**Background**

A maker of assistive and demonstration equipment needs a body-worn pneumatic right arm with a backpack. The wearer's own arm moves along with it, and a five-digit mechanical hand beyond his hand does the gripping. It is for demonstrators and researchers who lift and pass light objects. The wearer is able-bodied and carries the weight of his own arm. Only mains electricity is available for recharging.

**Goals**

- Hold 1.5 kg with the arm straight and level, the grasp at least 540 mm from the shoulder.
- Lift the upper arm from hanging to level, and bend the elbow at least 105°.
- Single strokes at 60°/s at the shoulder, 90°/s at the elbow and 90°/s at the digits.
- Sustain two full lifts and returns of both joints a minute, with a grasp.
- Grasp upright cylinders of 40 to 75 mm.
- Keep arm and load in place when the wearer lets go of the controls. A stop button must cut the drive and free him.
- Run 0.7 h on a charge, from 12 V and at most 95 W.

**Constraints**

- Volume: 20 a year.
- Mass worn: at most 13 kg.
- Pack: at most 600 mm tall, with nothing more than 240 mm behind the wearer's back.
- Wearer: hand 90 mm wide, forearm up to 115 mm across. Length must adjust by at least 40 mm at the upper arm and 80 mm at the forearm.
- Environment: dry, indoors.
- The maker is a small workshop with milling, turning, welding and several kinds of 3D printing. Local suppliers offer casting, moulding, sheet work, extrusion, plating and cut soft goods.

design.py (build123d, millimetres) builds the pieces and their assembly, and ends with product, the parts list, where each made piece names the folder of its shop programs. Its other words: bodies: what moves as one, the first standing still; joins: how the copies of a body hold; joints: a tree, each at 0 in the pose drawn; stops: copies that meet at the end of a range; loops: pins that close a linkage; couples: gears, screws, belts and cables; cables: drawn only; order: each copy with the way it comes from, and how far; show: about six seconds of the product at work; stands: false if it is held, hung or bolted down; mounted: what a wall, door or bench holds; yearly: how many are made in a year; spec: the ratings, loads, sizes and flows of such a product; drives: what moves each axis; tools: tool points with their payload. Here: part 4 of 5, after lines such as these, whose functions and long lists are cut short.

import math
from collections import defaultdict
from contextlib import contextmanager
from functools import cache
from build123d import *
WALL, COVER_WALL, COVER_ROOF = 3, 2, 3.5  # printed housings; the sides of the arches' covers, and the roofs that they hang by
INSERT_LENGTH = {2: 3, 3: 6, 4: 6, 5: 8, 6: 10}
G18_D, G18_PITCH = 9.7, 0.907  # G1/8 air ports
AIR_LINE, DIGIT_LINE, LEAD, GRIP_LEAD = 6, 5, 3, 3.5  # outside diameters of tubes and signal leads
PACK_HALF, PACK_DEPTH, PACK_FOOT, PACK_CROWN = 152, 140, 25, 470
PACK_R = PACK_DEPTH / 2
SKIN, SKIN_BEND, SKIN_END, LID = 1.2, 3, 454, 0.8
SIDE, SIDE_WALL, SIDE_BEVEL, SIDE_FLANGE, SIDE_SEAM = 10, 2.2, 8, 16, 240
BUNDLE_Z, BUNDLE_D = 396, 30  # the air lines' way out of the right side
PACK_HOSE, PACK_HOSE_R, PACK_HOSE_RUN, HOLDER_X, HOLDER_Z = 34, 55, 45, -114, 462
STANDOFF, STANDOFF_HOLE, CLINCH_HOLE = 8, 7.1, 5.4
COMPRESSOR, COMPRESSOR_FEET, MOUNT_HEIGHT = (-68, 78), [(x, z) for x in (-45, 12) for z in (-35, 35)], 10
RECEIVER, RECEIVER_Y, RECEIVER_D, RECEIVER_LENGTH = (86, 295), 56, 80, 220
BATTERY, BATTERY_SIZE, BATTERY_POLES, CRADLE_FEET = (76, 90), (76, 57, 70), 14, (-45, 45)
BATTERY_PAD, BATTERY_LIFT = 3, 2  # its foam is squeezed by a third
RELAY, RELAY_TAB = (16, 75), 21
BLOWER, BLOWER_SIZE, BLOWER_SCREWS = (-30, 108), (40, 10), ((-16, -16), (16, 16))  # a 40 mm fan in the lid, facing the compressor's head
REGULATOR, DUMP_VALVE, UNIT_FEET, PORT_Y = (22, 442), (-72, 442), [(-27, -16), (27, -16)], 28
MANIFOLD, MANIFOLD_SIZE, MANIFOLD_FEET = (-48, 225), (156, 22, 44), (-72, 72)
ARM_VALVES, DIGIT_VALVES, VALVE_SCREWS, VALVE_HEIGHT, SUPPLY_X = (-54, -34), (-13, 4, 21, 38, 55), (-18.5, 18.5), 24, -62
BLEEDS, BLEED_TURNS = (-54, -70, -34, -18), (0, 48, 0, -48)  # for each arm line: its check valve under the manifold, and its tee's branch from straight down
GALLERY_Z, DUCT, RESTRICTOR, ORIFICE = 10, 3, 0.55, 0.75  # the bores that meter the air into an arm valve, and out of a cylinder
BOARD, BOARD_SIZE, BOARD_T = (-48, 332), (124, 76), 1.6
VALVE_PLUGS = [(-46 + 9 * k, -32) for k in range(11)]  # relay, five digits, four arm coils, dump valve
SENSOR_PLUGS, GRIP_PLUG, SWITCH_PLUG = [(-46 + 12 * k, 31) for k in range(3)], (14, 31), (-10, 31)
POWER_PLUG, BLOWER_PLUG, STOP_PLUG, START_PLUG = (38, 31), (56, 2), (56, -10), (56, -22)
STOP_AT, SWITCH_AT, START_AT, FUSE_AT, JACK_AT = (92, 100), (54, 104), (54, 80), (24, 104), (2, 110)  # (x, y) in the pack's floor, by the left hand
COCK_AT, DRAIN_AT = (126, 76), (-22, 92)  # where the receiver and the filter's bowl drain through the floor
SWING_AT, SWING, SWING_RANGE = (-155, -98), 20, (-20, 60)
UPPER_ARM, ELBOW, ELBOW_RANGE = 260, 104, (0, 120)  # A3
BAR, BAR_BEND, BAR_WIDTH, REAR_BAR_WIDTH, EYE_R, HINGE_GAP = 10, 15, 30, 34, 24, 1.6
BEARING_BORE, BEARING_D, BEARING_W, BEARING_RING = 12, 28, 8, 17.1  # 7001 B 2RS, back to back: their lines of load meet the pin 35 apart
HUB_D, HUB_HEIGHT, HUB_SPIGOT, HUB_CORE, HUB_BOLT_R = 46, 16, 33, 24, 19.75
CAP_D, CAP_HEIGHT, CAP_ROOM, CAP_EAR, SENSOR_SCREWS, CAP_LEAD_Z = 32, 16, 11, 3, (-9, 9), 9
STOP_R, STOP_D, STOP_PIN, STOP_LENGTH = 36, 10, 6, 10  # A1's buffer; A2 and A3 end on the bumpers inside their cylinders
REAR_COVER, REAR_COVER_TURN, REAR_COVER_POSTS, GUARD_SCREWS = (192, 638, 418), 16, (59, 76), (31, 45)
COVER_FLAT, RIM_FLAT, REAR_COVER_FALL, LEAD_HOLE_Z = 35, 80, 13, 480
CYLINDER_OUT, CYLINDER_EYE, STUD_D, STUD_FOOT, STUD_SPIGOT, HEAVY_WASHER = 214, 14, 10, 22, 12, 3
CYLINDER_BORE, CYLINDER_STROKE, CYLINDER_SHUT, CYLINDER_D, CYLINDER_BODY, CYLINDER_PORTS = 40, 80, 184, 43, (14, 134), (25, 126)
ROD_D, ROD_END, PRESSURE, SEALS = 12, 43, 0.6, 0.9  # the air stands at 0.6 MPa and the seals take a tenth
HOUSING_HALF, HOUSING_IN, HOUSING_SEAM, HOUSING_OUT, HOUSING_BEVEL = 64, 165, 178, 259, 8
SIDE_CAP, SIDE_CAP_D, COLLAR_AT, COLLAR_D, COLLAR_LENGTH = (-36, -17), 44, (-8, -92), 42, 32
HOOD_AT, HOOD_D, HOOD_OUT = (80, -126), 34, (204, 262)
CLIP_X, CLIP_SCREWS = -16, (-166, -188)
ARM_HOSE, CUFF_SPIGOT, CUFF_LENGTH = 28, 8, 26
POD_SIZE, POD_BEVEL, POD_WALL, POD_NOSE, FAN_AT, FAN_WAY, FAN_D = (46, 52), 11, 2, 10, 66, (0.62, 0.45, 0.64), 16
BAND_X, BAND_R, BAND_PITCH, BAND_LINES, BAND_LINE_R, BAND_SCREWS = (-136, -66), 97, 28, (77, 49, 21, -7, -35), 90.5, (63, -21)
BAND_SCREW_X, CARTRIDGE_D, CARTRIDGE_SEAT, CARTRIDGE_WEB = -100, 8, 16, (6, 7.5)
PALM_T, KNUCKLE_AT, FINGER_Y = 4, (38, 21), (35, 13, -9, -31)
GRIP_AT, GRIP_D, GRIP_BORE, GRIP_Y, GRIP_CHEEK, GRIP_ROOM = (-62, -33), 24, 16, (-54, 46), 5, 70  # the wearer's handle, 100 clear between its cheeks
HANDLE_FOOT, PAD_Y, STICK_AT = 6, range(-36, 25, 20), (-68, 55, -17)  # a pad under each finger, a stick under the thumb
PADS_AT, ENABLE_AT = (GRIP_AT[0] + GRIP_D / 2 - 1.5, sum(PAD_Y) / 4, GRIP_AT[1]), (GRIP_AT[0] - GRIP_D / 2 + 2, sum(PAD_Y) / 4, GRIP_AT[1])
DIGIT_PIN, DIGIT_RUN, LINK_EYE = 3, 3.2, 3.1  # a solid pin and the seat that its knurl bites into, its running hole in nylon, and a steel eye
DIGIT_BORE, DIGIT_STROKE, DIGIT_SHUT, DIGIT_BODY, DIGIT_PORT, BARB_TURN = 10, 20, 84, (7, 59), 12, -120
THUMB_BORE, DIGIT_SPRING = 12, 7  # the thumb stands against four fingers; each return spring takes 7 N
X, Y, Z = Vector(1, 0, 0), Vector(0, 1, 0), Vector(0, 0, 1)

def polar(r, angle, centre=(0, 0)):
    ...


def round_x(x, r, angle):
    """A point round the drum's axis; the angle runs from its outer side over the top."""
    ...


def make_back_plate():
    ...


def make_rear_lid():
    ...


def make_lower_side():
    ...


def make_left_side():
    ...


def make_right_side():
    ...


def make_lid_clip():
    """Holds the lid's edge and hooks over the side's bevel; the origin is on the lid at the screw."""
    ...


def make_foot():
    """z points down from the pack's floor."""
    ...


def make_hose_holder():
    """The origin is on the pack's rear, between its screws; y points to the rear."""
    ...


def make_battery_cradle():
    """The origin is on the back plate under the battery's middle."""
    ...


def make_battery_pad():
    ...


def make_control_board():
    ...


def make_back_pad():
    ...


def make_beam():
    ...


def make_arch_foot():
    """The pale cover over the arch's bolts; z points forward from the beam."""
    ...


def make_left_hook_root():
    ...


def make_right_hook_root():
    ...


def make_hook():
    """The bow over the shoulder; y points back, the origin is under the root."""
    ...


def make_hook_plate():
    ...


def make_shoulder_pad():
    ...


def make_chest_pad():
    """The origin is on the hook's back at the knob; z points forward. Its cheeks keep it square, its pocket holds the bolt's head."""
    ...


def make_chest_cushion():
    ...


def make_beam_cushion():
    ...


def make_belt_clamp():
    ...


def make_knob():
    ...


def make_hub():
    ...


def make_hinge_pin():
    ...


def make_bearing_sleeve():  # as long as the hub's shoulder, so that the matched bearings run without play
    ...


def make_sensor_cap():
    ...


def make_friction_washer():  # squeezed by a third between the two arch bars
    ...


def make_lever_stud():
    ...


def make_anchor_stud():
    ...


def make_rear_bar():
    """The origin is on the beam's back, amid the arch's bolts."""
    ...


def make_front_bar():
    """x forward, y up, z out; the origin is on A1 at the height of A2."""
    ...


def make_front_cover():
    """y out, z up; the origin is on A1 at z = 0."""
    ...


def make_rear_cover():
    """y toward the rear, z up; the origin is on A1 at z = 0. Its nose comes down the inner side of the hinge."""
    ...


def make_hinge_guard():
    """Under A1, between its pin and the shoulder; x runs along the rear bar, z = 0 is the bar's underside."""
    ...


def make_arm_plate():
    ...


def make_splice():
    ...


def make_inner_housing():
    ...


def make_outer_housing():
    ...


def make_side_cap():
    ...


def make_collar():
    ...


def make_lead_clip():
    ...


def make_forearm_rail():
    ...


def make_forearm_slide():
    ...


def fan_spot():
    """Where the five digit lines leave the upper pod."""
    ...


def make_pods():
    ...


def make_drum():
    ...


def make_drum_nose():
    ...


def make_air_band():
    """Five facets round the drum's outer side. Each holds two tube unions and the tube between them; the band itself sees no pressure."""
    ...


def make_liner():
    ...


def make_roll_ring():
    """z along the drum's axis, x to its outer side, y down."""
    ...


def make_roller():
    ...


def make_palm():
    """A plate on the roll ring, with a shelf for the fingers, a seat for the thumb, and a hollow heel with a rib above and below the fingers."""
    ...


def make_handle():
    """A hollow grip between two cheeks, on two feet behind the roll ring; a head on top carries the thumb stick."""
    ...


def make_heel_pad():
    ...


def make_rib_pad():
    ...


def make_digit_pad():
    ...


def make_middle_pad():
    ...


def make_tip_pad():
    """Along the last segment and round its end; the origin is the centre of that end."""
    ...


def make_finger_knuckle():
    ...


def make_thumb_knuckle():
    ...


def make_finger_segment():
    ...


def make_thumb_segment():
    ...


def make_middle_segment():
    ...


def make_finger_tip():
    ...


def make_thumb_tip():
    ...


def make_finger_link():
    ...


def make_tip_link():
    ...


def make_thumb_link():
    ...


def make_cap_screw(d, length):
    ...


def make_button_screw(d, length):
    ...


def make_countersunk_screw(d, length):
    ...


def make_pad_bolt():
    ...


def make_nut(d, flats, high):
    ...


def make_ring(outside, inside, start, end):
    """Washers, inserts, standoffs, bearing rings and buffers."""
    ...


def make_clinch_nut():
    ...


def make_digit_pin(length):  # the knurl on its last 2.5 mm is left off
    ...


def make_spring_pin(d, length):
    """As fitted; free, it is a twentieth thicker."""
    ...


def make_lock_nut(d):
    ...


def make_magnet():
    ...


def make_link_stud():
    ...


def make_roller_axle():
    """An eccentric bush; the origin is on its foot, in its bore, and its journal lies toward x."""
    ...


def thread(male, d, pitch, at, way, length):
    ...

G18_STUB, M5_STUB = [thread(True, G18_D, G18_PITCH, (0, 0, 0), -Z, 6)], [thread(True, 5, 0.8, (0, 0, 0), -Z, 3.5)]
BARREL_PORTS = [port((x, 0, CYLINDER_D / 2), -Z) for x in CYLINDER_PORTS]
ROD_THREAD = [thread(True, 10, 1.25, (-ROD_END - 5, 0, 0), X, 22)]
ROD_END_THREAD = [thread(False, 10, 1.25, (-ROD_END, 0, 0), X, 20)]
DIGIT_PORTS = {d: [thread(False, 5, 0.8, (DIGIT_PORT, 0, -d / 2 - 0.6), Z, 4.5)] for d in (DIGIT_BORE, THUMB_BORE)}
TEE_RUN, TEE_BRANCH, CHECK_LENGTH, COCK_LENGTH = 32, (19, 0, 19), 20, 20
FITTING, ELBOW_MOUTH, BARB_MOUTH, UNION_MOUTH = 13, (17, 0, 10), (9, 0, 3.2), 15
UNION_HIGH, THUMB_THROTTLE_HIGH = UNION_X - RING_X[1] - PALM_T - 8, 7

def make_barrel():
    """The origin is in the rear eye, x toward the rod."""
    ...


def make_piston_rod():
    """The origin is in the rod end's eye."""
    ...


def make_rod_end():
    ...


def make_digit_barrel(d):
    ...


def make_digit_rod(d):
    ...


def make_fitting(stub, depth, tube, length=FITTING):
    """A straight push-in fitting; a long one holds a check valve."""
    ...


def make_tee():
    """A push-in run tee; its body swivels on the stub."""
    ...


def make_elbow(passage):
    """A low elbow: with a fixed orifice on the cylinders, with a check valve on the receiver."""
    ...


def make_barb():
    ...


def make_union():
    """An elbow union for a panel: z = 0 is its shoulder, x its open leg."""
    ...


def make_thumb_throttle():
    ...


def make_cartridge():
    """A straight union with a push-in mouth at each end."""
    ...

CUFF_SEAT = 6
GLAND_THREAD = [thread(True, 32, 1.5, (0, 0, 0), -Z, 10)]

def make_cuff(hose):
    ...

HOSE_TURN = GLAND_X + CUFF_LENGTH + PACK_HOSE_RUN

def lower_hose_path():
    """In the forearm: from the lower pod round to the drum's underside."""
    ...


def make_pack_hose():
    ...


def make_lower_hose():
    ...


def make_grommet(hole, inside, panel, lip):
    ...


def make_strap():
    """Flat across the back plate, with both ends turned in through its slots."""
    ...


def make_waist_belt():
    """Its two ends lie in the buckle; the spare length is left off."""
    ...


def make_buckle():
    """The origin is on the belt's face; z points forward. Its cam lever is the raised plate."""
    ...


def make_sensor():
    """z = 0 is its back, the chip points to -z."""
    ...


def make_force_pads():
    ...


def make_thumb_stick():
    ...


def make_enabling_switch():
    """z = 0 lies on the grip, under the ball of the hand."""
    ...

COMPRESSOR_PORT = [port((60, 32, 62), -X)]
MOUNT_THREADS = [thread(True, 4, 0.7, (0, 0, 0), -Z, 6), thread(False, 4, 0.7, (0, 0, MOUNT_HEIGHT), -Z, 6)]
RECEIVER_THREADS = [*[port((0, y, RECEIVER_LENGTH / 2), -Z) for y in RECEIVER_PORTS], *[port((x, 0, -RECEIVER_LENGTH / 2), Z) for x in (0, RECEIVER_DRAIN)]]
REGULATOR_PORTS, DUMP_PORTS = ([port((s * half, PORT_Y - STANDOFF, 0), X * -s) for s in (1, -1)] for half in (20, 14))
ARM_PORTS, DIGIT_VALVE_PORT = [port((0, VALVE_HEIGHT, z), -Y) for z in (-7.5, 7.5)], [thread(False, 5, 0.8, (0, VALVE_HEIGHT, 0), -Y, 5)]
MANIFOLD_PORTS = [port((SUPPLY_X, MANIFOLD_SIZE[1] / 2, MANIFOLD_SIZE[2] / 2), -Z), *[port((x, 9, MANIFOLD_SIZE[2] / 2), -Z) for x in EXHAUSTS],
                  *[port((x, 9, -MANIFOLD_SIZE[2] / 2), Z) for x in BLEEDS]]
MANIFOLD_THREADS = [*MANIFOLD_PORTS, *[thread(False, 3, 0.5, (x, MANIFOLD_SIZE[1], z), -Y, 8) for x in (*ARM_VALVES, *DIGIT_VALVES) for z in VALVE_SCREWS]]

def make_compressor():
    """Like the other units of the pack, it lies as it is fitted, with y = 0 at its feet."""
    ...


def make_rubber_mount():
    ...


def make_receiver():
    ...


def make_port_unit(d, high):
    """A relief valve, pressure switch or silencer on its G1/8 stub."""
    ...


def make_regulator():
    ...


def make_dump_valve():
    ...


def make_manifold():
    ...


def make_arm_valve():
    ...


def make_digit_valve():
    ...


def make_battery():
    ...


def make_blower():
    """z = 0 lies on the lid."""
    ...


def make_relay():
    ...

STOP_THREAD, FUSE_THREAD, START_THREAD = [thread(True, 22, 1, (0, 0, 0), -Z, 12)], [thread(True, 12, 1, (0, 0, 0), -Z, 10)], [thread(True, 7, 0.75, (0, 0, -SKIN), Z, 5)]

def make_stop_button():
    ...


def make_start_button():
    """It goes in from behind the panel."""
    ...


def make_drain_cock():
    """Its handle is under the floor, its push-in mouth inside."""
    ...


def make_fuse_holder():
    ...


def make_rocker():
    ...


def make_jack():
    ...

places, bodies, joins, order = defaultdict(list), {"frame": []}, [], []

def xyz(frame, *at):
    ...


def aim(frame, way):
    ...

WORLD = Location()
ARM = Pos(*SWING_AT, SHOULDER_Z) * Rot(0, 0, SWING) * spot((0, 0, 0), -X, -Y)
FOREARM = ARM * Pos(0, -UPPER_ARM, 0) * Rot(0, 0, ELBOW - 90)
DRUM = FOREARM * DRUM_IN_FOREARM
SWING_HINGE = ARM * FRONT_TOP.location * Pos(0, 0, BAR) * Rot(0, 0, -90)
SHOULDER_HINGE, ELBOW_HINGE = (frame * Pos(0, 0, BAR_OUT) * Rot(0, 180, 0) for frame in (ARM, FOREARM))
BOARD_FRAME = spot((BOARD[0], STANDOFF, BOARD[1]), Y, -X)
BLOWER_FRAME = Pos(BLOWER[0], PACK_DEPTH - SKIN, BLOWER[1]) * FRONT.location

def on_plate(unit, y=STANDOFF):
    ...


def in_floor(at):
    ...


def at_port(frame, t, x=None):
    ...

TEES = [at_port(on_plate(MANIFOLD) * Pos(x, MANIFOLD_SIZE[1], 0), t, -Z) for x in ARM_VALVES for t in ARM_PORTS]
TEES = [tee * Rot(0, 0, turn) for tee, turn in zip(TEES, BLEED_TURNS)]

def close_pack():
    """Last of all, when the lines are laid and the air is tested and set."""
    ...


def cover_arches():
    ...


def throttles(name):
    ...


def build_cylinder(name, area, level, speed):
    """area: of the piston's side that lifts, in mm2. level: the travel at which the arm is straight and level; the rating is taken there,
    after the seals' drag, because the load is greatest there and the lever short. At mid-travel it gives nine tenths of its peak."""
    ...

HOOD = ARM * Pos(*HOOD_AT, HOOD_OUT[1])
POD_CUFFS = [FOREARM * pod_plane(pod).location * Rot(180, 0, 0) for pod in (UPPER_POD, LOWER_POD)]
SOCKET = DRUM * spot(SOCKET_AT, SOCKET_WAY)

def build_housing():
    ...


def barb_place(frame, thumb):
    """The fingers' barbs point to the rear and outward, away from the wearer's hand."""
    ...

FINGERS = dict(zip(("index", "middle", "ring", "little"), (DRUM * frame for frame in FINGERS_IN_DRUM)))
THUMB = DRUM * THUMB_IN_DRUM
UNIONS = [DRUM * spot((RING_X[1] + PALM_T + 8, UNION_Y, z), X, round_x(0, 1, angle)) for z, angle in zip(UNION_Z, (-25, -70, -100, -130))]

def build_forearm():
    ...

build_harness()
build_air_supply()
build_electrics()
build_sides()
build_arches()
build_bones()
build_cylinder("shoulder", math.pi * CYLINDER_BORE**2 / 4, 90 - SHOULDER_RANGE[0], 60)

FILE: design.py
build_cylinder("elbow", math.pi * (CYLINDER_BORE**2 - ROD_D**2) / 4, ELBOW_RANGE[1], 90)
cover_arches()
build_housing()
build_forearm()
close_pack()


# ---------------------------------------------------------------- air lines and leads
# 12 V rail: battery (95 Wh, 20 A) > 10 A fuse > main switch > stop button's first contact > relay contact > compressor (6.7 A), and
#   main switch > board; 1.5 mm2 wires, returns to the battery. The charging socket goes to the battery's own fused inlet.
# Logic rail, 12 V 0.2 A, behind a 0.5 A fuse on the board: fan, buzzer and the 5 V regulator.
# Drive rail, 12 V 1.1 A: 2 A fuse on the board > stop button's second contact > a relay that holds itself once the start button is pressed.
#   Eleven MOSFETs with flyback diodes switch the compressor's relay, the dump valve and nine valve coils, each by a twin lead; the four
#   arm coils get their 12 V through the handle's enabling switch, so that letting go or clenching stops the arm where it is, load in hand.
#   The stop button cuts this rail by wire, and it stays dead until start is pressed; the controller senses the rail and forgets its commands.
#   The dump valve then vents the manifold, the digits spring open, and the arm cylinders bleed through their orifices and four check
#   valves into the vented gallery, so that the arm sinks and the wearer is free. Under pressure these checks stay shut.
# 5 V rail, 70 mA: controller, the angle sensors of A1, A2 and A3 and the pressure switch (three cores each), and the handle's stick and
#   four force pads (eleven cores with the enabling switch); the leads to the arm leave the pack in their own hose.
# The wearer commands with his right hand: stick up and down for the shoulder, sideways for the elbow, pressed in for the thumb, and a pad for
#   each finger. Valve pulses dose the speed, and the closed centres carry arm and load. The angle sensors only fence the arm off from
#   his head and hip. The buzzer warns from a quarter of the charge; at a tenth the arm only lowers, so that the load is set down in time.
# Air, 0.6 MPa: compressor > check valve > receiver > regulator > dump valve > manifold > four 6 mm lines to the arm, five 5 mm to the digits.
#   A restrictor meters the air into each arm valve and an orifice meters it out at each cylinder port, so that a stroke from empty
#   chambers is as slow as any other: 1.66 s at the shoulder, 1.22 s at the elbow. Each digit has a meter-in needle, set to 0.75 s.
#   The compressor keeps the receiver between 0.65 and 0.75 MPa; under 0.6 the controller holds the arm until the receiver has refilled. The drain cock empties the receiver.

ORANGE, BLACK_LEAD, RED_LEAD, WIRE = "#f4511e plastic", "black plastic", "red plastic", 2.5
PTFE = "white plastic"  # the compressor's line runs too hot for polyurethane
cables = []


def via(body, frame, *points):
    """Points that a cable passes; its direction there follows from their neighbours."""
    return [[body, xyz(frame, *at), None] for at in points]


def along(body, frame, at, way, length=0):
    """A point with its direction, or a straight run from there."""
    return [[body, xyz(frame, *(Vector(at) + Vector(way).normalized() * s)), aim(frame, way)] for s in sorted({0, length})]


def back(stops):
    return [[body, at, way and [-v for v in way]] for body, at, way in stops[::-1]]


def smooth(stops):
    points = [Vector(at) for _, at, _ in stops]
    tangent = lambda a, b, c: (b - a) * ((c - b).length / (b - a).length) + (c - b) * ((b - a).length / (c - b).length)
    return [[body, at, way or aim(WORLD, tangent(*points[k - 1:k + 2]))] for k, (body, at, way) in enumerate(stops)]


def strand(stops, side, u, v):
    """One line of a bundle: at the first stop it lies u toward side and v square to that, and it keeps its place without twisting."""
    line, side, last = [], Vector(side), None
    for body, at, way in smooth(stops):
        at, way = Vector(at), Vector(way)
        if last:
            chord = (at - last[0]).normalized()
            side, mirrored = (a - chord * 2 * a.dot(chord) for a in (side, last[1]))
            normal = (way - mirrored).normalized()
            side -= normal * 2 * side.dot(normal)
        side, last = (side - way * side.dot(way)).normalized(), (at, way)
        line.append([body, xyz(WORLD, *(at + side * u + side.cross(way) * v)), list(way)])
    return line


def lay(d, finish, *runs):
    cables.append({"d": d, "finish": finish, "through": smooth([stop for run in runs for stop in run])})


def from_fitting(place, length=FITTING):
    return along("frame", place, (0, 0, length - 9), Z, 9)


def from_elbow(body, place):
    return along(body, place, Vector(ELBOW_MOUTH) - X * 9, X, 9)


def from_plug(at):
    return along("frame", BOARD_FRAME, (*at, BOARD_T), Z, 8)


def in_pack(*points):
    return via("frame", WORLD, *points)


def on_arm(*points):
    return via("upper arm", ARM, *points)


def on_drum(*points):
    return via("forearm", DRUM, *points)


def on_hand(*points):
    return via("hand", DRUM, *points)


def from_valve(place, length, rise):
    """Out of its fitting and up behind the board."""
    at = place.position
    return from_fitting(place, length) + along("frame", WORLD, (at.X, rise, at.Z + rise - at.Y - length), Z) + in_pack(((at.X - 100) / 2, rise - 8, 345))


# From the collar back to the pack, the lines lie three by three; from the hood to the fan, five round the handle's lead
PITCH, RING_OF_FIVE = 7, 4.3
BUNDLE = (along("upper arm", ARM, (*COLLAR_AT, HOUSING_OUT + 7), Z, COLLAR_LENGTH - 11) + along("upper arm", ARM, (-42, -92, 321), (-1, -0.05, 0))
          + on_arm((-84, -96, 286), (-252, -186, 136)) + in_pack((-264, 112, 350))  # it hangs slack for the whole swing and lift
          + along("frame", WORLD, (-PACK_HALF - SIDE - 8, PACK_R, BUNDLE_Z), X, 30))
# The upper hose flexes with the elbow; its ribs are left off
HOSE_LOOP = Bezier(*[(HOOD * Pos(0, 0, CUFF_LENGTH + s)).position for s in (0, 90)], (ARM * Pos(-148, -101, 365)).position,
                   *[(POD_CUFFS[0] * Pos(0, 0, CUFF_LENGTH + s)).position for s in (100, 0)])
UPPER_HOSE = (along("upper arm", HOOD, (0, 0, CUFF_SEAT), Z, CUFF_LENGTH - CUFF_SEAT)
              + [stop for k in (1, 2, 4, 6, 8, 10, 11) for stop in along("upper arm" if k < 7 else "forearm", WORLD, HOSE_LOOP @ (k / 12), HOSE_LOOP % (k / 12))]
              + back(along("forearm", POD_CUFFS[0], (0, 0, CUFF_SEAT), Z, CUFF_LENGTH - CUFF_SEAT)))
TO_HOOD = (along("upper arm", ARM, (38, HOOD_AT[1] + 4, 243.5), (1, -0.35, 0))
           + [stop for a in (0, 45, 90) for stop in along("upper arm", ARM * Pos(HOOD_AT[0] - 20, HOOD_AT[1], 263.5) * Rot(0, -a, 0), (0, 0, -20), X)])

IN_POD = along("forearm", POD_CUFFS[0], (0, 0, 22 - FAN_AT), -Z)
FAN = along("forearm", FOREARM * fan_spot(), (0, 0, 22), Z, 17)


def in_bundle(column, row):
    return back(strand(BUNDLE, aim(ARM, X), column * PITCH, -row * PITCH))


def lay_air():
    tank, regulator, dump = on_plate(RECEIVER, RECEIVER_Y), on_plate(REGULATOR), on_plate(DUMP_VALVE)
    line = lambda *runs: lay(AIR_LINE, ORANGE, *runs)
    lay(AIR_LINE, PTFE, from_fitting(at_port(on_plate(COMPRESSOR, STANDOFF + MOUNT_HEIGHT), COMPRESSOR_PORT[0])), back(from_elbow("frame", at_port(tank, RECEIVER_THREADS[3], -X))))
    line(from_fitting(at_port(tank, RECEIVER_THREADS[0])), in_pack((71, 33, 441)), back(from_fitting(at_port(regulator, REGULATOR_PORTS[0]))))
    line(from_fitting(at_port(regulator, REGULATOR_PORTS[1])), back(from_fitting(at_port(dump, DUMP_PORTS[0]))))
    line(from_fitting(at_port(dump, DUMP_PORTS[1])), in_pack((-132, 26, 415), (-124, 22, 341)), back(from_fitting(at_port(on_plate(MANIFOLD), MANIFOLD_PORTS[0]))))
    line(from_fitting(at_port(tank, RECEIVER_THREADS[4])), in_pack((118, 71, 122)), back(along("frame", in_floor(COCK_AT), (0, 0, 9 - COCK_LENGTH), -Z, 9)))
    line(along("frame", regulator, (0, PORT_Y - STANDOFF, -63), -Z, 9), in_pack((28, 52, 284), (19, 84, 190), (-15, 89, 95)), along("frame", in_floor(DRAIN_AT), (0, 0, -5), Z, 13))
    routes = {"shoulder": [((-1, -1), [(-16, -115, 241), (-24, -157, 241)]), ((-1, 1), [(-3, -80, 243), (19, -49, 238), (-14, -17, 249), (-38, -48, 248)])],
              "elbow": [((-1, 0), [(-9, -67, 221), (-8, -35, 208), (-5, 38, 199), (35, 59, 199), (80, 4, 206), (86, -47, 228)]), ((0, -1), [(-8, -112, 245), (-7, -114, 244)])]}
    for (name, pair), tees in zip(routes.items(), (TEES[:2], TEES[2:])):
        for (place, points), tee, rise, throttle in zip(pair, tees, (124, 114), throttles(name)):
            line(from_valve(tee, TEE_RUN, rise), in_bundle(*place), on_arm(*points), back(from_elbow(f"{name} barrel", throttle)))
    for tee, check, points in zip(TEES, MANIFOLD_PORTS[-len(BLEEDS):], ([], [(-126, 73, 204)], [], [(-59, 73, 204)])):
        check = at_port(on_plate(MANIFOLD), check)
        (x, near, top), far = xyz(check, 0, 0, CHECK_LENGTH), xyz(tee, *TEE_BRANCH)[1]
        r, start = (far - near) / 2, points[0][0] if points else x
        bow = [stop for a in range(0, 180, 45) for stop in along("frame", WORLD, (start + (x - start) * a / 180, *polar(r, -a, (near + r, top))), (0, *polar(1, -a - 90)))]
        line(along("frame", tee, Vector(TEE_BRANCH) - X * 9, X, 9), in_pack(*points), bow, back(from_fitting(check, CHECK_LENGTH)))


def lay_digit_lines():
    # For each digit: its place in the bundle and in the ring of five, its bore in the band, its arc to the band, and its loop to the hand
    routes = {"thumb": ((0, 1), 0, 0, [(-197, 98, 178), (-168, 129, 117)], [(-25, 95, 14), (2, 112, -11), (17, 107, -98), (28, 70, -93)]),
              "little": ((1, 1), 72, 1, [(-202, 87, 189), (-174, 101, 148)], [(-6, 60, 78), (44, 20, 97), (34, -43, 86)]),
              "middle": ((1, 0), 144, 2, [(-216, 43, 190), (-182, 36, 165)], [(-9, 16, 85), (32, -35, 63), (40, -77, 42), (29, -100, 4)]),
              "index": ((1, -1), 216, 3, [(-207, 31, 211), (-171, -13, 174)], [(-8, -26, 91), (47, -54, 62), (71, -78, -4), (39, -80, -52)]),
              "ring": ((0, 0), 288, 4, [(-210, 15, 200), (-175, -42, 157)], [(-22, -70, 80), (6, -109, 64), (15, -103, 27)])}
    turns = {"thumb": (8, -99, 236), "little": (2, -92, 243), "middle": (8, -98, 245), "index": (4, -105, 249), "ring": (4, -100, 245)}  # from the collar to the hood
    # Behind the palm the lines pass under the wearer's hand, and round the drum's outer wall to their barbs
    behind = {"index": [(-46, -58, 0), (-66, -70, 1), (-88, -30, 57), (-76, 12, 69)], "middle": [(-58, -58, 8), (-80, -59, 10), (-84, -22, 68), (-64, -1, 63)],
              "ring": [(-45, -60, 20), (-92, -62, 36), (-66, -20, 65)], "little": [(-40, -47, 26), (-119, -60, 19), (-98, -3, 60)]}
    for (name, (place, angle, line, arc, loop)), x in zip(routes.items(), DIGIT_VALVES):
        ends = [along("forearm", DRUM, round_x(face - 6 * s, BAND_LINE_R, BAND_LINES[line]), X * s, 12) for face, s in zip(BAND_X, (-1, 1))]
        lay(DIGIT_LINE, ORANGE, from_valve(at_port(on_plate(MANIFOLD) * Pos(x, MANIFOLD_SIZE[1], 0), DIGIT_VALVE_PORT[0]), FITTING, 93), in_bundle(*place), on_arm(turns[name]), strand(TO_HOOD + UPPER_HOSE + IN_POD + FAN, aim(ARM, Y), *polar(RING_OF_FIVE, angle)), on_drum(*arc), back(ends[0]))
        fitting = barb_place(FINGERS.get(name, THUMB), name == "thumb")
        if name == "thumb":
            lay(DIGIT_LINE, ORANGE, ends[1], on_drum(*loop[:2]), on_hand(*loop[2:]), back(along("thumb barrel", fitting, (UNION_MOUTH - 8, 0, THUMB_THROTTLE_HIGH), X, 8)))
        else:
            union = UNIONS[-1 - list(FINGERS).index(name)]
            lay(DIGIT_LINE, ORANGE, ends[1], on_drum(*loop[:2]), on_hand(*loop[2:]), back(along("hand", union, (UNION_MOUTH - 8, 0, UNION_HIGH), X, 8)))
            lay(DIGIT_LINE, ORANGE, along("hand", union, (0, 0, 1 - PALM_T), -Z, 9), on_hand(*behind[name]), back(along(f"{name} barrel", fitting, BARB_MOUTH, X, 4)))
    lay(ARM_HOSE, BLACK_LEAD, UPPER_HOSE)


def lay_signals():
    near, far = PACK_R, PACK_R + 2 * PACK_HOSE_R
    hose = [stop for x, y, way in ((PACK_HALF - 12, near, X), (HOSE_TURN, near, X), (HOSE_TURN + PACK_HOSE_R, near + PACK_HOSE_R, Y), (HOSE_TURN, far, -X), (HOLDER_X - 12, far, -X))
            for stop in along("frame", WORLD, (x, y, PACK_CROWN), way)]
    rear = Pos(*SWING_AT, 0) * Rot(0, 0, REAR_COVER_TURN)
    into_cover = lambda x: via("frame", rear, (x + 14, 255, 476)) + along("frame", rear, (x, REAR_COVER[0] + 4, LEAD_HOLE_Z), -Y, 8) + via("frame", rear, (4 * x, 168, 505), (4 * x, 160, 562))
    cap = lambda body, hinge: back(along(body, hinge, (0, 11, HUB_HEIGHT + CAP_LEAD_Z - 1), Y, 9))
    to_bundle = lambda z: in_pack((-166, 175, 432), (-240, 110, z))
    path = lower_hose_path()
    lower_hose = [stop for k in range(13) for stop in along("forearm", FOREARM, path @ (k / 12), path % (k / 12))]
    routes = [(SENSOR_PLUGS[0], into_cover(2) + via("frame", rear, (5, 112, 611), (-1, 55, 624)) + cap("arch", SWING_HINGE)),
              (SENSOR_PLUGS[1], into_cover(-2) + via("frame", rear, (-39, 104, 577), (-67, 40, 571)) + via("arch", ARM, (-8, 91, 101), (1, 60, 142)) + cap("arch", SHOULDER_HINGE)),
              (SENSOR_PLUGS[2], to_bundle(420) + in_bundle(0, -1.75)[3:] + on_arm((3, -115, 240), (12, -153, 248)) + along("upper arm", ARM, (CLIP_X + 5, sum(CLIP_SCREWS) / 2, HOUSING_OUT - WALL - 2.5), -X, 10)
               + on_arm((-55, -186, 228), (-54, -200, 190), (-34, -212, 163), (-30, -214, 159)) + cap("forearm", ELBOW_HINGE)),
              (GRIP_PLUG, to_bundle(412) + in_bundle(1.75, 0)[3:] + on_arm((7, -90, 251)) + TO_HOOD + UPPER_HOSE + via("forearm", FOREARM, (34, -16, 256), (95, 4, 237), (111, -36, 234), (56, -68, 259)) + lower_hose
               + back(along("forearm", SOCKET, (0, 0, -38), Z)) + on_hand((-22, -72, -22), (-33, -69, -32), (-54, -56, -30), (-61, -39, -36)) + back(along("hand", DRUM, (GRIP_AT[0] - 1, ENABLE_AT[1] - 7, GRIP_AT[1]), (1, -2, 0))))]
    for k, (plug, route) in enumerate(routes):
        x = (BOARD_FRAME * Pos(*plug)).position.X
        lay(GRIP_LEAD if plug == GRIP_PLUG else LEAD, BLACK_LEAD, from_plug(plug), in_pack((x, 62 + 4 * k, 372), (x + 50, 72 + 4 * k, 444)), strand(hose, Z, *polar(3, 90 * k)), route)
    # In the grip the lead branches from the enabling switch to the pads and the stick, five cores to each
    branch = lambda y: along("hand", DRUM, (GRIP_AT[0] - 1, ENABLE_AT[1] + y, GRIP_AT[1]), (1, 2, 0))
    lay(LEAD, BLACK_LEAD, branch(2), on_hand((-59, 17, -33)), along("hand", DRUM, (PADS_AT[0], PAD_Y[-1] + 4, GRIP_AT[1]), (2, 1, 0)))
    lay(LEAD, BLACK_LEAD, branch(8), on_hand((-63, 30, -34), (-67, 49, -33)), along("hand", DRUM, Vector(STICK_AT) + (-2, 2, -8.5), (0, 1, 2)))


def lay_power():
    terminal = lambda unit, at, way: along("frame", unit, at, way, 4)
    plus, charge, minus = (terminal(on_plate(BATTERY, SKIN + BATTERY_LIFT), (x, BATTERY_SIZE[1] + 3, -10), Y) for x in (BATTERY_POLES, 0, -BATTERY_POLES))
    fuse, switch, stop, jack = ([terminal(in_floor(at), (s * half, 0, -deep), -Z) for s in (-1, 1)] for at, half, deep in ((FUSE_AT, 3, 32), (SWITCH_AT, 2.5, 17.1), (STOP_AT, 5, 38), (JACK_AT, 1.6, 13)))
    contact_in, contact_out, coil = (terminal(on_plate(RELAY), (x, 36, z), Y) for x, z in ((8, 0), (0, -8), (0, 8)))
    motor = [terminal(on_plate(COMPRESSOR, STANDOFF + MOUNT_HEIGHT), (-50, 62, z), Y) for z in (-4, 4)]
    supply, ground = (from_plug((POWER_PLUG[0] + 5 * k, POWER_PLUG[1])) for k in range(2))
    for finish, start, points, end in ((RED_LEAD, plus, [(76, 93, 89), (36, 102, 86)], fuse[1]), (RED_LEAD, fuse[0], [(32, 114, 78), (48, 110, 66)], switch[0]),
                                       (RED_LEAD, switch[1], [(64, 124, 72), (80, 108, 86)], stop[0]), (RED_LEAD, supply, [(-74, 54, 352), (-27, 114, 272), (36, 108, 177)], switch[1]),
                                       (RED_LEAD, stop[1], [(84, 80, 96), (40, 74, 92)], contact_in), (RED_LEAD, contact_out, [(3, 81, 67), (-57, 115, 70), (-106, 108, 73)], motor[0]),
                                       (BLACK_LEAD, motor[1], [(-103, 116, 82), (-8, 121, 73), (49, 120, 69)], minus), (BLACK_LEAD, ground, [(-82, 57, 346), (-31, 114, 269), (51, 116, 150), (76, 86, 113)], minus),
                                       (RED_LEAD, jack[1], [(10, 120, 74), (60, 96, 84)], charge), (BLACK_LEAD, jack[0], [(8, 99, 68), (47, 84, 68)], minus)):
        lay(WIRE, finish, start, in_pack(*points), back(end))
    for plug, points, end in ((STOP_PLUG, [(-86, 52, 317), (-30, 118, 262), (74, 118, 140)], terminal(in_floor(STOP_AT), (0, -5, -38), -Z)),
                              (START_PLUG, [(-85, 61, 304), (-31, 106, 257), (45, 104, 142)], terminal(in_floor(START_AT), (0, 0, -19.1), -Z)),
                              (BLOWER_PLUG, [(-123, 61, 312), (-120, 108, 222), (-58, 129, 171)], terminal(BLOWER_FRAME, (-10, BLOWER_SIZE[0] / 2, 5), Y))):
        lay(LEAD, BLACK_LEAD, from_plug(plug), in_pack(*points), back(end))
    valves = [(x, 14) for x in DIGIT_VALVES[::-1]] + [(x, y) for x in ARM_VALVES[::-1] for y in (9, 19)]
    loads = [(coil, [(19, 37, 292), (35, 47, 261), (32, 68, 171), (20, 70, 99)]), *[(terminal(on_plate(MANIFOLD), (x, MANIFOLD_SIZE[1] + y, 48), Z), []) for x, y in valves],
             (terminal(on_plate(DUMP_VALVE), (0, PORT_Y - STANDOFF + 11, 30), Y), [(-87, 43, 320), (-91, 59, 398), (-79, 65, 457)])]
    for plug, (load, points) in zip(VALVE_PLUGS, loads):
        lay(LEAD, BLACK_LEAD, from_plug(plug), in_pack(*points), back(load))
    switch_top = terminal(at_port(on_plate(RECEIVER, RECEIVER_Y), RECEIVER_THREADS[2]), (0, 0, 30), Z)
    lay(LEAD, BLACK_LEAD, from_plug(SWITCH_PLUG), in_pack((-43, 83, 380), (26, 99, 444), (70, 82, 460)), back(switch_top))


lay_air()
lay_digit_lines()
lay_signals()
lay_power()

if __name__ == "__main__":
    copies = lambda piece, shape: [at * shape for at in places[piece]]
    assembly = Compound(children=[
        *copies("Back plate", make_back_plate()),  # Back plate
        *copies("Rear lid", make_rear_lid()),  # Rear lid
        *copies("Lower side", make_lower_side()),  # Lower side
        *copies("Left side", make_left_side()),  # Left side
        *copies("Right side", make_right_side()),  # Right side
        *copies("Lid clip", make_lid_clip()),  # Lid clip
        *copies("Foot", make_foot()),  # Foot
        *copies("Hose holder", make_hose_holder()),  # Hose holder
        *copies("Battery cradle", make_battery_cradle()),  # Battery cradle
        *copies("Battery pad", make_battery_pad()),  # Battery pad
        *copies("Control board", make_control_board()),  # Control board
        *copies("Back pad", make_back_pad()),  # Back pad
        *copies("Beam", make_beam()),  # Beam
        *copies("Arch foot", make_arch_foot()),  # Arch foot
        *copies("Left hook root", make_left_hook_root()),  # Left hook root
        *copies("Right hook root", make_right_hook_root()),  # Right hook root
        *copies("Hook", make_hook()),  # Hook
        *copies("Hook plate", make_hook_plate()),  # Hook plate
        *copies("Shoulder pad", make_shoulder_pad()),  # Shoulder pad
        *copies("Chest pad", make_chest_pad()),  # Chest pad
        *copies("Chest cushion", make_chest_cushion()),  # Chest cushion
        *copies("Beam cushion", make_beam_cushion()),  # Beam cushion
        *copies("Belt clamp", make_belt_clamp()),  # Belt clamp
        *copies("Knob", make_knob()),  # Knob
        *copies("Hub", make_hub()),  # Hub
        *copies("Hinge pin", make_hinge_pin()),  # Hinge pin
        *copies("Bearing sleeve", make_bearing_sleeve()),  # Bearing sleeve
        *copies("Sensor cap", make_sensor_cap()),  # Sensor cap
        *copies("Friction washer", make_friction_washer()),  # Friction washer
        *copies("Lever stud", make_lever_stud()),  # Lever stud
        *copies("Anchor stud", make_anchor_stud()),  # Anchor stud
        *copies("Rear bar", make_rear_bar()),  # Rear bar
        *copies("Front bar", make_front_bar()),  # Front bar
        *copies("Front cover", make_front_cover()),  # Front cover
        *copies("Rear cover", make_rear_cover()),  # Rear cover
        *copies("Hinge guard", make_hinge_guard()),  # Hinge guard
        *copies("Arm plate", make_arm_plate()),  # Arm plate
        *copies("Splice", make_splice()),  # Splice
        *copies("Inner housing", make_inner_housing()),  # Inner housing
        *copies("Outer housing", make_outer_housing()),  # Outer housing
        *copies("Side cap", make_side_cap()),  # Side cap
        *copies("Collar", make_collar()),  # Collar
        *copies("Lead clip", make_lead_clip()),  # Lead clip
        *copies("Forearm rail", make_forearm_rail()),  # Forearm rail
        *copies("Forearm slide", make_forearm_slide()),  # Forearm slide
        *copies("Pods", make_pods()),  # Pods
        *copies("Drum", make_drum()),  # Drum
        *copies("Drum nose", make_drum_nose()),  # Drum nose
        *copies("Air band", make_air_band()),  # Air band
        *copies("Liner", make_liner()),  # Liner
        *copies("Roll ring", make_roll_ring()),  # Roll ring
        *copies("Roller", make_roller()),  # Roller
        *copies("Palm", make_palm()),  # Palm
        *copies("Handle", make_handle()),  # Handle
        *copies("Heel pad", make_heel_pad()),  # Heel pad
        *copies("Rib pad", make_rib_pad()),  # Rib pad
        *copies("Digit pad", make_digit_pad()),  # Digit pad
        *copies("Middle pad", make_middle_pad()),  # Middle pad
        *copies("Tip pad", make_tip_pad()),  # Tip pad
        *copies("Finger knuckle", make_finger_knuckle()),  # Finger knuckle
        *copies("Thumb knuckle", make_thumb_knuckle()),  # Thumb knuckle
        *copies("Finger segment", make_finger_segment()),  # Finger segment
        *copies("Thumb segment", make_thumb_segment()),  # Thumb segment
        *copies("Middle segment", make_middle_segment()),  # Middle segment
        *copies("Finger tip", make_finger_tip()),  # Finger tip
        *copies("Thumb tip", make_thumb_tip()),  # Thumb tip
        *copies("Finger link", make_finger_link()),  # Finger link
        *copies("Tip link", make_tip_link()),  # Tip link
        *copies("Thumb link", make_thumb_link()),  # Thumb link
        *copies("Bearing outer ring", make_ring(BEARING_D, BEARING_RING + 0.6, 0, BEARING_W)),  # Bearing outer ring
        *copies("Bearing inner ring", make_ring(BEARING_RING, BEARING_BORE, 0, BEARING_W)),  # Bearing inner ring
        *copies("Hinge nut", make_nut(10, 16, 5)),  # Hinge nut
        *copies("Rod nut", make_nut(10, 16, 5)),  # Rod nut
        *copies("Nut M3", make_lock_nut(3)),  # Nut M3
        *copies("Nut M4", make_lock_nut(4)),  # Nut M4
        *copies("Nut M6", make_lock_nut(6)),  # Nut M6
        *copies("Washer M4", make_ring(9, 4.3, 0, 0.8)),  # Washer M4
        *copies("Washer M5", make_ring(10, 5.3, 0, 1)),  # Washer M5
        *copies("Washer M6", make_ring(12, 6.4, 0, 1.6)),  # Washer M6
        *copies("Heavy washer", make_ring(17, 6.4, 0, HEAVY_WASHER)),  # Heavy washer
        *copies("Insert M2", make_ring(3, 2, -INSERT_LENGTH[2], 0)),  # Insert M2
        *copies("Insert M3", make_ring(4, 3, -INSERT_LENGTH[3], 0)),  # Insert M3
        *copies("Insert M4", make_ring(5, 4, -INSERT_LENGTH[4], 0)),  # Insert M4
        *copies("Insert M5", make_ring(6, 5, -INSERT_LENGTH[5], 0)),  # Insert M5
        *copies("Insert M6", make_ring(7, 6, -INSERT_LENGTH[6], 0)),  # Insert M6
        *copies("Standoff M3", make_ring(4.2, 3, 0, STANDOFF)),  # Standoff M3
        *copies("Standoff M4", make_ring(STANDOFF_HOLE, 4, 0, STANDOFF)),  # Standoff M4
        *copies("Clinch nut", make_clinch_nut()),  # Clinch nut
        *copies("Pin 3x8", make_digit_pin(8)),  # Pin 3x8
        *copies("Pin 3x10", make_digit_pin(10)),  # Pin 3x10
        *copies("Pin 3x16", make_digit_pin(16)),  # Pin 3x16
        *copies("Roll stop", make_spring_pin(DIGIT_PIN, 16)),  # Roll stop
        *copies("Stop pin", make_spring_pin(STOP_PIN, BAR + STOP_LENGTH)),  # Stop pin
        *copies("Magnet", make_magnet()),  # Magnet
        *copies("Pad bolt", make_pad_bolt()),  # Pad bolt
        *copies("Main switch", make_rocker()),  # Main switch
        *copies("Start button", make_start_button()),  # Start button
        *copies("Start nut", make_nut(7, 10, 2)),  # Start nut
        *copies("Charging socket", make_jack()),  # Charging socket
        *copies("Socket nut", make_nut(8, 13, 4)),  # Socket nut
        *copies("Link stud", make_link_stud()),  # Link stud
        *copies("Roller axle", make_roller_axle()),  # Roller axle
        *copies("Buffer", make_ring(STOP_D, STOP_PIN - 0.3, 0, STOP_LENGTH)),  # Buffer
        *copies("Cylinder barrel", make_barrel()),  # Cylinder barrel
        *copies("Piston rod", make_piston_rod()),  # Piston rod
        *copies("Rod end", make_rod_end()),  # Rod end
        *copies("Throttle", make_elbow(ORIFICE)),  # Throttle
        *copies("Digit barrel", make_digit_barrel(DIGIT_BORE)),  # Digit barrel
        *copies("Digit rod", make_digit_rod(DIGIT_BORE)),  # Digit rod
        *copies("Thumb barrel", make_digit_barrel(THUMB_BORE)),  # Thumb barrel
        *copies("Thumb rod", make_digit_rod(THUMB_BORE)),  # Thumb rod
        *copies("Barb", make_barb()),  # Barb
        *copies("Union", make_union()),  # Union
        *copies("Thumb throttle", make_thumb_throttle()),  # Thumb throttle
        *copies("Cartridge", make_cartridge()),  # Cartridge
        *copies("Band tube", make_ring(DIGIT_LINE, 3, BAND_X[0] - BAND_X[1] + 2 * CARTRIDGE_WEB[1], 0)),  # Band tube
        *copies("Fitting 6", make_fitting(G18_D, 6, AIR_LINE)),  # Fitting 6
        *copies("Head fitting", make_fitting(G18_D, 6, AIR_LINE)),  # Head fitting
        *copies("Tee", make_tee()),  # Tee
        *copies("Bleed valve", make_fitting(G18_D, 6, AIR_LINE, CHECK_LENGTH)),  # Bleed valve
        *copies("Fitting 5", make_fitting(5, 3.5, DIGIT_LINE)),  # Fitting 5
        *copies("Hose cuff", make_cuff(ARM_HOSE)),  # Hose cuff
        *copies("Pack gland", make_cuff(PACK_HOSE)),  # Pack gland
        *copies("Gland nut", make_nut(32, 38, 5)),  # Gland nut
        *copies("Pack hose", make_pack_hose()),  # Pack hose
        *copies("Lower hose", make_lower_hose()),  # Lower hose
        *copies("Grommet", make_grommet(BUNDLE_D + 4, BUNDLE_D - 1, SIDE_WALL, 1.5)),  # Grommet
        *copies("Drain grommet", make_grommet(AIR_LINE + 4, AIR_LINE, SKIN, 0.7)),  # Drain grommet
        *copies("Strap", make_strap()),  # Strap
        *copies("Waist belt", make_waist_belt()),  # Waist belt
        *copies("Buckle", make_buckle()),  # Buckle
        *copies("Angle sensor", make_sensor()),  # Angle sensor
        *copies("Force pads", make_force_pads()),  # Force pads
        *copies("Thumb stick", make_thumb_stick()),  # Thumb stick
        *copies("Enabling switch", make_enabling_switch()),  # Enabling switch
        *copies("Compressor", make_compressor()),  # Compressor
        *copies("Rubber mount", make_rubber_mount()),  # Rubber mount
        *copies("Receiver", make_receiver()),  # Receiver
        *copies("Check valve", make_elbow(4)),  # Check valve
        *copies("Relief valve", make_port_unit(12, 26)),  # Relief valve
        *copies("Pressure switch", make_port_unit(16, 30)),  # Pressure switch
        *copies("Silencer", make_port_unit(11, 16)),  # Silencer
        *copies("Regulator", make_regulator()),  # Regulator
        *copies("Dump valve", make_dump_valve()),  # Dump valve
        *copies("Manifold", make_manifold()),  # Manifold
        *copies("Restrictor", make_ring(DUCT, RESTRICTOR, -4, 0)),  # Restrictor
        *copies("Arm valve", make_arm_valve()),  # Arm valve
        *copies("Digit valve", make_digit_valve()),  # Digit valve
        *copies("Battery", make_battery()),  # Battery
        *copies("Relay", make_relay()),  # Relay
        *copies("Blower", make_blower()),  # Blower
        *copies("Stop button", make_stop_button()),  # Stop button
        *copies("Button nut", make_nut(22, 27, 4)),  # Button nut
        *copies("Fuse holder", make_fuse_holder()),  # Fuse holder
        *copies("Drain cock", make_drain_cock()),  # Drain cock
        *copies("Fuse nut", make_nut(12, 15, 3)),  # Fuse nut
        *copies("Button screw M3x6", make_button_screw(3, 6)),  # Button screw M3x6
        *copies("Button screw M3x8", make_button_screw(3, 8)),  # Button screw M3x8
        *copies("Button screw M3x10", make_button_screw(3, 10)),  # Button screw M3x10
        *copies("Button screw M3x12", make_button_screw(3, 12)),  # Button screw M3x12
        *copies("Button screw M3x16", make_button_screw(3, 16)),  # Button screw M3x16
        *copies("Button screw M4x6", make_button_screw(4, 6)),  # Button screw M4x6
        *copies("Button screw M4x8", make_button_screw(4, 8)),  # Button screw M4x8
        *copies("Button screw M4x10", make_button_screw(4, 10)),  # Button screw M4x10
        *copies("Button screw M4x12", make_button_screw(4, 12)),  # Button screw M4x12
        *copies("Button screw M4x14", make_button_screw(4, 14)),  # Button screw M4x14
        *copies("Button screw M5x8", make_button_screw(5, 8)),  # Button screw M5x8
        *copies("Button screw M6x16", make_button_screw(6, 16)),  # Button screw M6x16
        *copies("Button screw M6x55", make_button_screw(6, 55)),  # Button screw M6x55
        *copies("Cap screw M2x4", make_cap_screw(2, 4)),  # Cap screw M2x4
        *copies("Cap screw M3x25", make_cap_screw(3, 25)),  # Cap screw M3x25
        *copies("Cap screw M3x30", make_cap_screw(3, 30)),  # Cap screw M3x30
        *copies("Cap screw M5x20", make_cap_screw(5, 20)),  # Cap screw M5x20
        *copies("Cap screw M6x16", make_cap_screw(6, 16)),  # Cap screw M6x16
        *copies("Cap screw M6x20", make_cap_screw(6, 20)),  # Cap screw M6x20
        *copies("Cap screw M6x65", make_cap_screw(6, 65)),  # Cap screw M6x65
        *copies("Countersunk screw M4x12", make_countersunk_screw(4, 12)),  # Countersunk screw M4x12
        *copies("Countersunk screw M4x16", make_countersunk_screw(4, 16)),  # Countersunk screw M4x16
        *copies("Countersunk screw M5x16", make_countersunk_screw(5, 16)),  # Countersunk screw M5x16
    ])

NYLON, ALU, ALU_SHEET, STAINLESS, LINK_STEEL = "PA12", "aluminium 6061-T6", "aluminium 5052-H32", "stainless steel 303", "stainless steel 304"
HARD_ALU, PIN_STEEL = "aluminium 7075-T6", "stainless steel 420"  # the 420 bar is bought hardened and tempered, 600 MPa at yield
BLACK, SILVER, GREY, DARK, BRIGHT, STEEL, FOAM = "#1b1b1d paint", "#c4c8ce paint", "#8b9098 paint", "black anodised aluminium", "aluminium", "stainless steel", "black foam"
DYED, RUBBER = "#1b1b1d plastic", "black rubber"
SCREW_STANDARDS = {"Cap": "ISO4762", "Button": "ISO7380", "Countersunk": "ISO10642"}
DIGITS = [*FINGERS, "thumb"]
WAIST_BELT = "webbing belt 38 x 2 with a cam buckle, for waists of 700 to 1100"
BEARING = "angular contact ball bearing 7001 B 2RS, 12 x 28 x 8, for pairing, static rating 2.65 kN"
ARM_CYLINDER = "short round air cylinder with crimped tube, 40 bore x 80 stroke, rod 12, double acting, end bumpers, spherical rear eye, G1/8, 1 MPa"
DIGIT_CYLINDER, THUMB_CYLINDER = (f"air cylinder {d} bore x 20 stroke, spring return, rear eye and rod eye, M5, 0.7 MPa" for d in (DIGIT_BORE, THUMB_BORE))


def made(folder, material, finish):
    return {"folder": folder, "material": material, "finish": finish}


def unit(name, material, finish, grams, **more):
    return {"bought": name, "material": material, "finish": finish, "grams": grams, **more}


product = {
    "name": "Body-worn pneumatic arm",
    "yearly": 20,
    "pieces": {
        "Back plate": made("back_plate", ALU_SHEET, SILVER),
        "Rear lid": made("rear_lid", ALU_SHEET, SILVER),
        "Lower side": made("lower_side", NYLON, SILVER),
        "Left side": made("left_side", NYLON, SILVER),
        "Right side": made("right_side", NYLON, SILVER),
        "Lid clip": made("lid_clip", NYLON, BLACK),
        "Foot": made("foot", NYLON, DYED),
        "Hose holder": made("hose_holder", NYLON, DYED),
        "Battery cradle": made("battery_cradle", NYLON, DYED),
        "Battery pad": made("battery_pad", "foam", FOAM),
        "Control board": made("control_board", "FR4", "green"),
        "Back pad": made("back_pad", "foam", FOAM),
        "Beam": made("beam", ALU, GREY),
        "Arch foot": made("arch_foot", NYLON, SILVER),
        "Left hook root": made("left_hook_root", NYLON, BLACK),
        "Right hook root": made("right_hook_root", NYLON, BLACK),
        "Hook": made("hook", NYLON, BLACK),
        "Hook plate": made("hook_plate", ALU_SHEET, BLACK),
        "Shoulder pad": made("shoulder_pad", "foam", FOAM),
        "Chest pad": made("chest_pad", NYLON, BLACK),
        "Chest cushion": made("chest_cushion", "foam", FOAM),
        "Beam cushion": made("beam_cushion", "foam", FOAM),
        "Belt clamp": made("belt_clamp", ALU_SHEET, BRIGHT),
        "Knob": made("knob", NYLON, BLACK),
        "Hub": made("hub", ALU, BRIGHT),
        "Hinge pin": made("hinge_pin", PIN_STEEL, STEEL),
        "Bearing sleeve": made("bearing_sleeve", STAINLESS, STEEL),
        "Sensor cap": made("sensor_cap", NYLON, SILVER),
        "Friction washer": made("friction_washer", "felt", "grey felt"),
        "Lever stud": made("lever_stud", HARD_ALU, BRIGHT),
        "Anchor stud": made("anchor_stud", HARD_ALU, BRIGHT),
        "Rear bar": made("rear_bar", ALU_SHEET, BRIGHT),
        "Front bar": made("front_bar", ALU_SHEET, BRIGHT),
        "Front cover": made("front_cover", NYLON, BLACK),
        "Rear cover": made("rear_cover", NYLON, BLACK),
        "Hinge guard": made("hinge_guard", NYLON, BLACK),
        "Arm plate": made("arm_plate", ALU, BRIGHT),
        "Splice": made("splice", ALU, BRIGHT),
        "Inner housing": made("inner_housing", NYLON, BLACK),
        "Outer housing": made("outer_housing", NYLON, BLACK),
        "Side cap": made("side_cap", NYLON, BLACK),
        "Collar": made("collar", NYLON, BLACK),
        "Lead clip": made("lead_clip", NYLON, DYED),
        "Forearm rail": made("forearm_rail", ALU, DARK),
        "Forearm slide": made("forearm_slide", ALU, DARK),
        "Pods": made("pods", NYLON, BLACK),
        "Drum": made("drum", NYLON, BLACK),
        "Drum nose": made("drum_nose", NYLON, BLACK),
        "Air band": made("air_band", NYLON, BLACK),
        "Liner": made("liner", "foam", FOAM),
        "Roll ring": made("roll_ring", ALU, BRIGHT),
        "Roller": made("roller", "acetal (POM)", "black plastic"),
        "Palm": made("palm", NYLON, DYED),
        "Handle": made("handle", NYLON, DYED),
        "Heel pad": made("heel_pad", "rubber", RUBBER),
        "Rib pad": made("rib_pad", "rubber", RUBBER),
        "Digit pad": made("digit_pad", "rubber", RUBBER),
        "Middle pad": made("middle_pad", "rubber", RUBBER),
        "Tip pad": made("tip_pad", "rubber", RUBBER),
        "Finger knuckle": made("finger_knuckle", NYLON, DYED),
        "Thumb knuckle": made("thumb_knuckle", NYLON, DYED),
        "Finger segment": made("finger_segment", NYLON, DYED),
        "Thumb segment": made("thumb_segment", NYLON, DYED),
        "Middle segment": made("middle_segment", NYLON, DYED),
        "Finger tip": made("finger_tip", NYLON, DYED),
        "Thumb tip": made("thumb_tip", NYLON, DYED),
        "Finger link": made("finger_link", LINK_STEEL, STEEL),
        "Tip link": made("tip_link", LINK_STEEL, STEEL),

        "Thumb link": made("thumb_link", LINK_STEEL, STEEL),
        "Bearing outer ring": unit(BEARING, "bearing steel", STEEL, 18),
        "Bearing inner ring": unit(BEARING, "bearing steel", STEEL, 7),
        "Hinge nut": {"bought": "ISO4035 M10x1"},
        "Rod nut": {"bought": "ISO4035 M10x1.25"},
        "Nut M3": {"bought": "ISO10511 M3"},
        "Nut M4": {"bought": "ISO10511 M4"},
        "Nut M6": {"bought": "ISO7040 M6"},
        "Washer M4": {"bought": "ISO7089 M4"},
        "Washer M5": {"bought": "ISO7089 M5"},
        "Washer M6": {"bought": "ISO7089 M6"},
        "Heavy washer": unit("heavy washer DIN 7349 M6, 17 x 3", "steel", STEEL, 4.6),
        "Insert M2": {"bought": "INSERT M2x3"},
        "Insert M3": {"bought": "INSERT M3x6"},
        "Insert M4": {"bought": "INSERT M4x6"},
        "Insert M5": {"bought": "INSERT M5x8"},
        "Insert M6": {"bought": "INSERT M6x10"},
        "Standoff M3": {"bought": "STANDOFF M3x8"},
        "Standoff M4": {"bought": "STANDOFF M4x8"},
        "Clinch nut": {"bought": "CLINCH M4"},
        "Pin 3x8": unit("solid hinge pin 3 x 8 for plastics, knurled at one end, case-hardened", "steel", STEEL, 0.4),
        "Pin 3x10": unit("solid hinge pin 3 x 10 for plastics, knurled at one end, case-hardened", "steel", STEEL, 0.5),
        "Pin 3x16": unit("solid hinge pin 3 x 16 for plastics, knurled at one end, case-hardened", "steel", STEEL, 0.9),
        "Roll stop": unit("coiled spring pin ISO 8750 3 x 16", "stainless steel", STEEL, 0.5),
        "Stop pin": unit("coiled spring pin ISO 8750 6 x 20", "spring steel", STEEL, 2.7),
        "Magnet": unit("disc magnet 6 x 2.5, magnetised across its diameter", "steel", "nickel", 0.5),
        "Pad bolt": unit("cup square bolt DIN 603 M6 x 35", "steel", STEEL, 10, threads=[thread(True, 6, 1, (0, 0, -17), -Z, 18)]),
        "Main switch": {"bought": "SWITCH rocker"},
        "Start button": unit("momentary push button switch, M7 x 0.75, normally open, 12 V 1 A", "plastic", "green plastic", 3, threads=START_THREAD),
        "Start nut": unit("panel nut M7 x 0.75", "brass", "nickel", 0.7, threads=[thread(False, 7, 0.75, (0, 0, 0), Z, 2)]),
        "Charging socket": {"bought": "JACK 5.5x2.1"},
        "Socket nut": {"bought": "ISO4035 M8x1"},
        "Link stud": unit("grooved pin with round head ISO 8746 3 x 6", "steel", STEEL, 0.5),
        "Roller axle": unit("eccentric bush 6.5 x 8.4 for M3, throw 0.75, with hexagon flange", "stainless steel", STEEL, 2.4),
        "Buffer": unit("polyurethane buffer sleeve 10 x 5.7 x 10", "TPU", "black rubber", 1),
        "Cylinder barrel": unit(ARM_CYLINDER, "aluminium", BRIGHT, 275, threads=BARREL_PORTS),
        "Piston rod": unit(ARM_CYLINDER, "steel", STEEL, 145, threads=ROD_THREAD),
        "Rod end": unit("spherical rod end, bore 10, female M10 x 1.25", "steel", STEEL, 62, threads=ROD_END_THREAD),
        "Throttle": unit("push-in elbow 6 mm G1/8 with a fixed 0.75 mm orifice", "brass", "nickel", 12, threads=G18_STUB),
        "Digit barrel": unit(DIGIT_CYLINDER, "steel", "blackened steel", 16, threads=DIGIT_PORTS[DIGIT_BORE]),
        "Digit rod": unit(DIGIT_CYLINDER, "stainless steel", STEEL, 10),
        "Thumb barrel": unit(THUMB_CYLINDER, "steel", "blackened steel", 21, threads=DIGIT_PORTS[THUMB_BORE]),
        "Thumb rod": unit(THUMB_CYLINDER, "stainless steel", STEEL, 11),
        "Barb": unit("barbed elbow M5 for 5 x 3 tube", "brass", "nickel", 2, threads=M5_STUB),
        "Union": unit("push-in elbow union 5 mm with meter-in needle, knurled for a panel", "brass", "nickel", 11),
        "Thumb throttle": unit("push-in elbow 5 mm M5 with meter-in needle", "brass", "nickel", 8, threads=M5_STUB),
        "Cartridge": unit("straight push-in union 5 mm, barbed for an 8 mm seat", "acetal", "#5a6fb5 plastic", 2),
        "Band tube": unit("polyurethane air tube 5 x 3, 1 MPa", "TPU", ORANGE, 0.8),
        "Fitting 6": unit("push-in fitting 6 mm G1/8", "brass", "nickel", 8, threads=G18_STUB),
        "Head fitting": unit("all-metal compression fitting 6 mm G1/8, to 200 C", "brass", "brass", 12, threads=G18_STUB),
        "Tee": unit("push-in run tee 6 mm G1/8", "brass", "nickel", 13, threads=G18_STUB),
        "Bleed valve": unit("push-in check valve 6 mm G1/8, flow from the tube to the thread", "brass", "nickel", 14, threads=G18_STUB),
        "Fitting 5": unit("push-in fitting 5 mm M5", "brass", "nickel", 5, threads=M5_STUB),
        "Hose cuff": unit("hose clamp cuff with locking clip for 28 mm corrugated conduit", "PA6", "black plastic", 14),
        "Pack gland": unit("hose clamp gland M32 x 1.5 with locking clip for 34 mm corrugated conduit", "PA6", "black plastic", 20, threads=GLAND_THREAD),
        "Gland nut": unit("gland locknut M32 x 1.5", "PA6", "black plastic", 3, threads=[thread(False, 32, 1.5, (0, 0, 0), Z, 5)]),
        "Pack hose": unit("corrugated conduit hose 34 mm", "PA6", "black plastic", 60, flexible=True),
        "Lower hose": unit("corrugated conduit hose 28 mm", "PA6", "black plastic", 45, flexible=True),
        "Grommet": unit("open grommet for a 34 mm hole", "rubber", "black rubber", 3),
        "Drain grommet": unit("open grommet for a 10 mm hole", "rubber", "black rubber", 0.5),
        "Strap": unit("webbing 20 x 1.5", "fabric", "black fabric", 6),
        "Waist belt": unit(WAIST_BELT, "fabric", "#8a7358 fabric", 42),
        "Buckle": unit(WAIST_BELT, "aluminium", BRIGHT, 28),
        "Angle sensor": unit("magnetic angle sensor module AS5600, 5 V, analogue output", "FR4", "green", 2),
        "Force pads": unit("force-sensing strip with four pads, 5 V", "PET", "dark grey plastic", 1),
        "Thumb stick": unit("thumb stick, two axes, spring-centred, with push switch, 5 V", "plastic", "black plastic", 3),
        "Enabling switch": unit("three-position enabling switch, off-on-off, 12 V 1 A", "plastic", "yellow plastic", 6),
        "Compressor": unit("piston air compressor 12 V 80 W, 0.8 MPa, 8 l/min, with intake filter and thermal cut-out", "aluminium", GREY, 850, threads=COMPRESSOR_PORT),
        "Rubber mount": unit("rubber mount 15 x 10, M4 male and female", "rubber", "black rubber", 5, threads=MOUNT_THREADS),
        "Receiver": unit("air receiver 1 litre, 1 MPa, with feet, four ports and a drain port G1/8", "aluminium", BRIGHT, 430, threads=RECEIVER_THREADS),
        "Check valve": unit("all-metal compression elbow 6 mm G1/8 with unloading check valve", "brass", "brass", 20, threads=G18_STUB),
        "Relief valve": unit("relief valve G1/8, 0.8 MPa", "brass", "brass", 22, threads=G18_STUB),
        "Pressure switch": unit("electronic pressure switch G1/8 with analogue output, 0 to 1 MPa, 5 V", "brass", "brass", 28, threads=G18_STUB),
        "Silencer": unit("sintered silencer G1/8", "bronze", "bronze", 6, threads=G18_STUB),
        "Regulator": unit("filter regulator G1/8 with gauge and piped automatic drain, set to 0.6 MPa", "aluminium", GREY, 150, threads=REGULATOR_PORTS),
        "Dump valve": unit("soft-start dump valve 3/2 G1/8, 12 V 2.5 W, with silencer", "aluminium", GREY, 90, threads=DUMP_PORTS),
        "Manifold": unit("valve manifold, seven stations, with four take-off ports, G1/8", "aluminium", BRIGHT, 230, threads=MANIFOLD_THREADS),
        "Restrictor": unit("orifice insert 3 x 4, bore 0.55, knurled", "brass", "brass", 0.2),
        "Arm valve": unit("solenoid valve 5/3, centre closed, G1/8, two coils 12 V 1 W", "aluminium", GREY, 70, threads=ARM_PORTS),
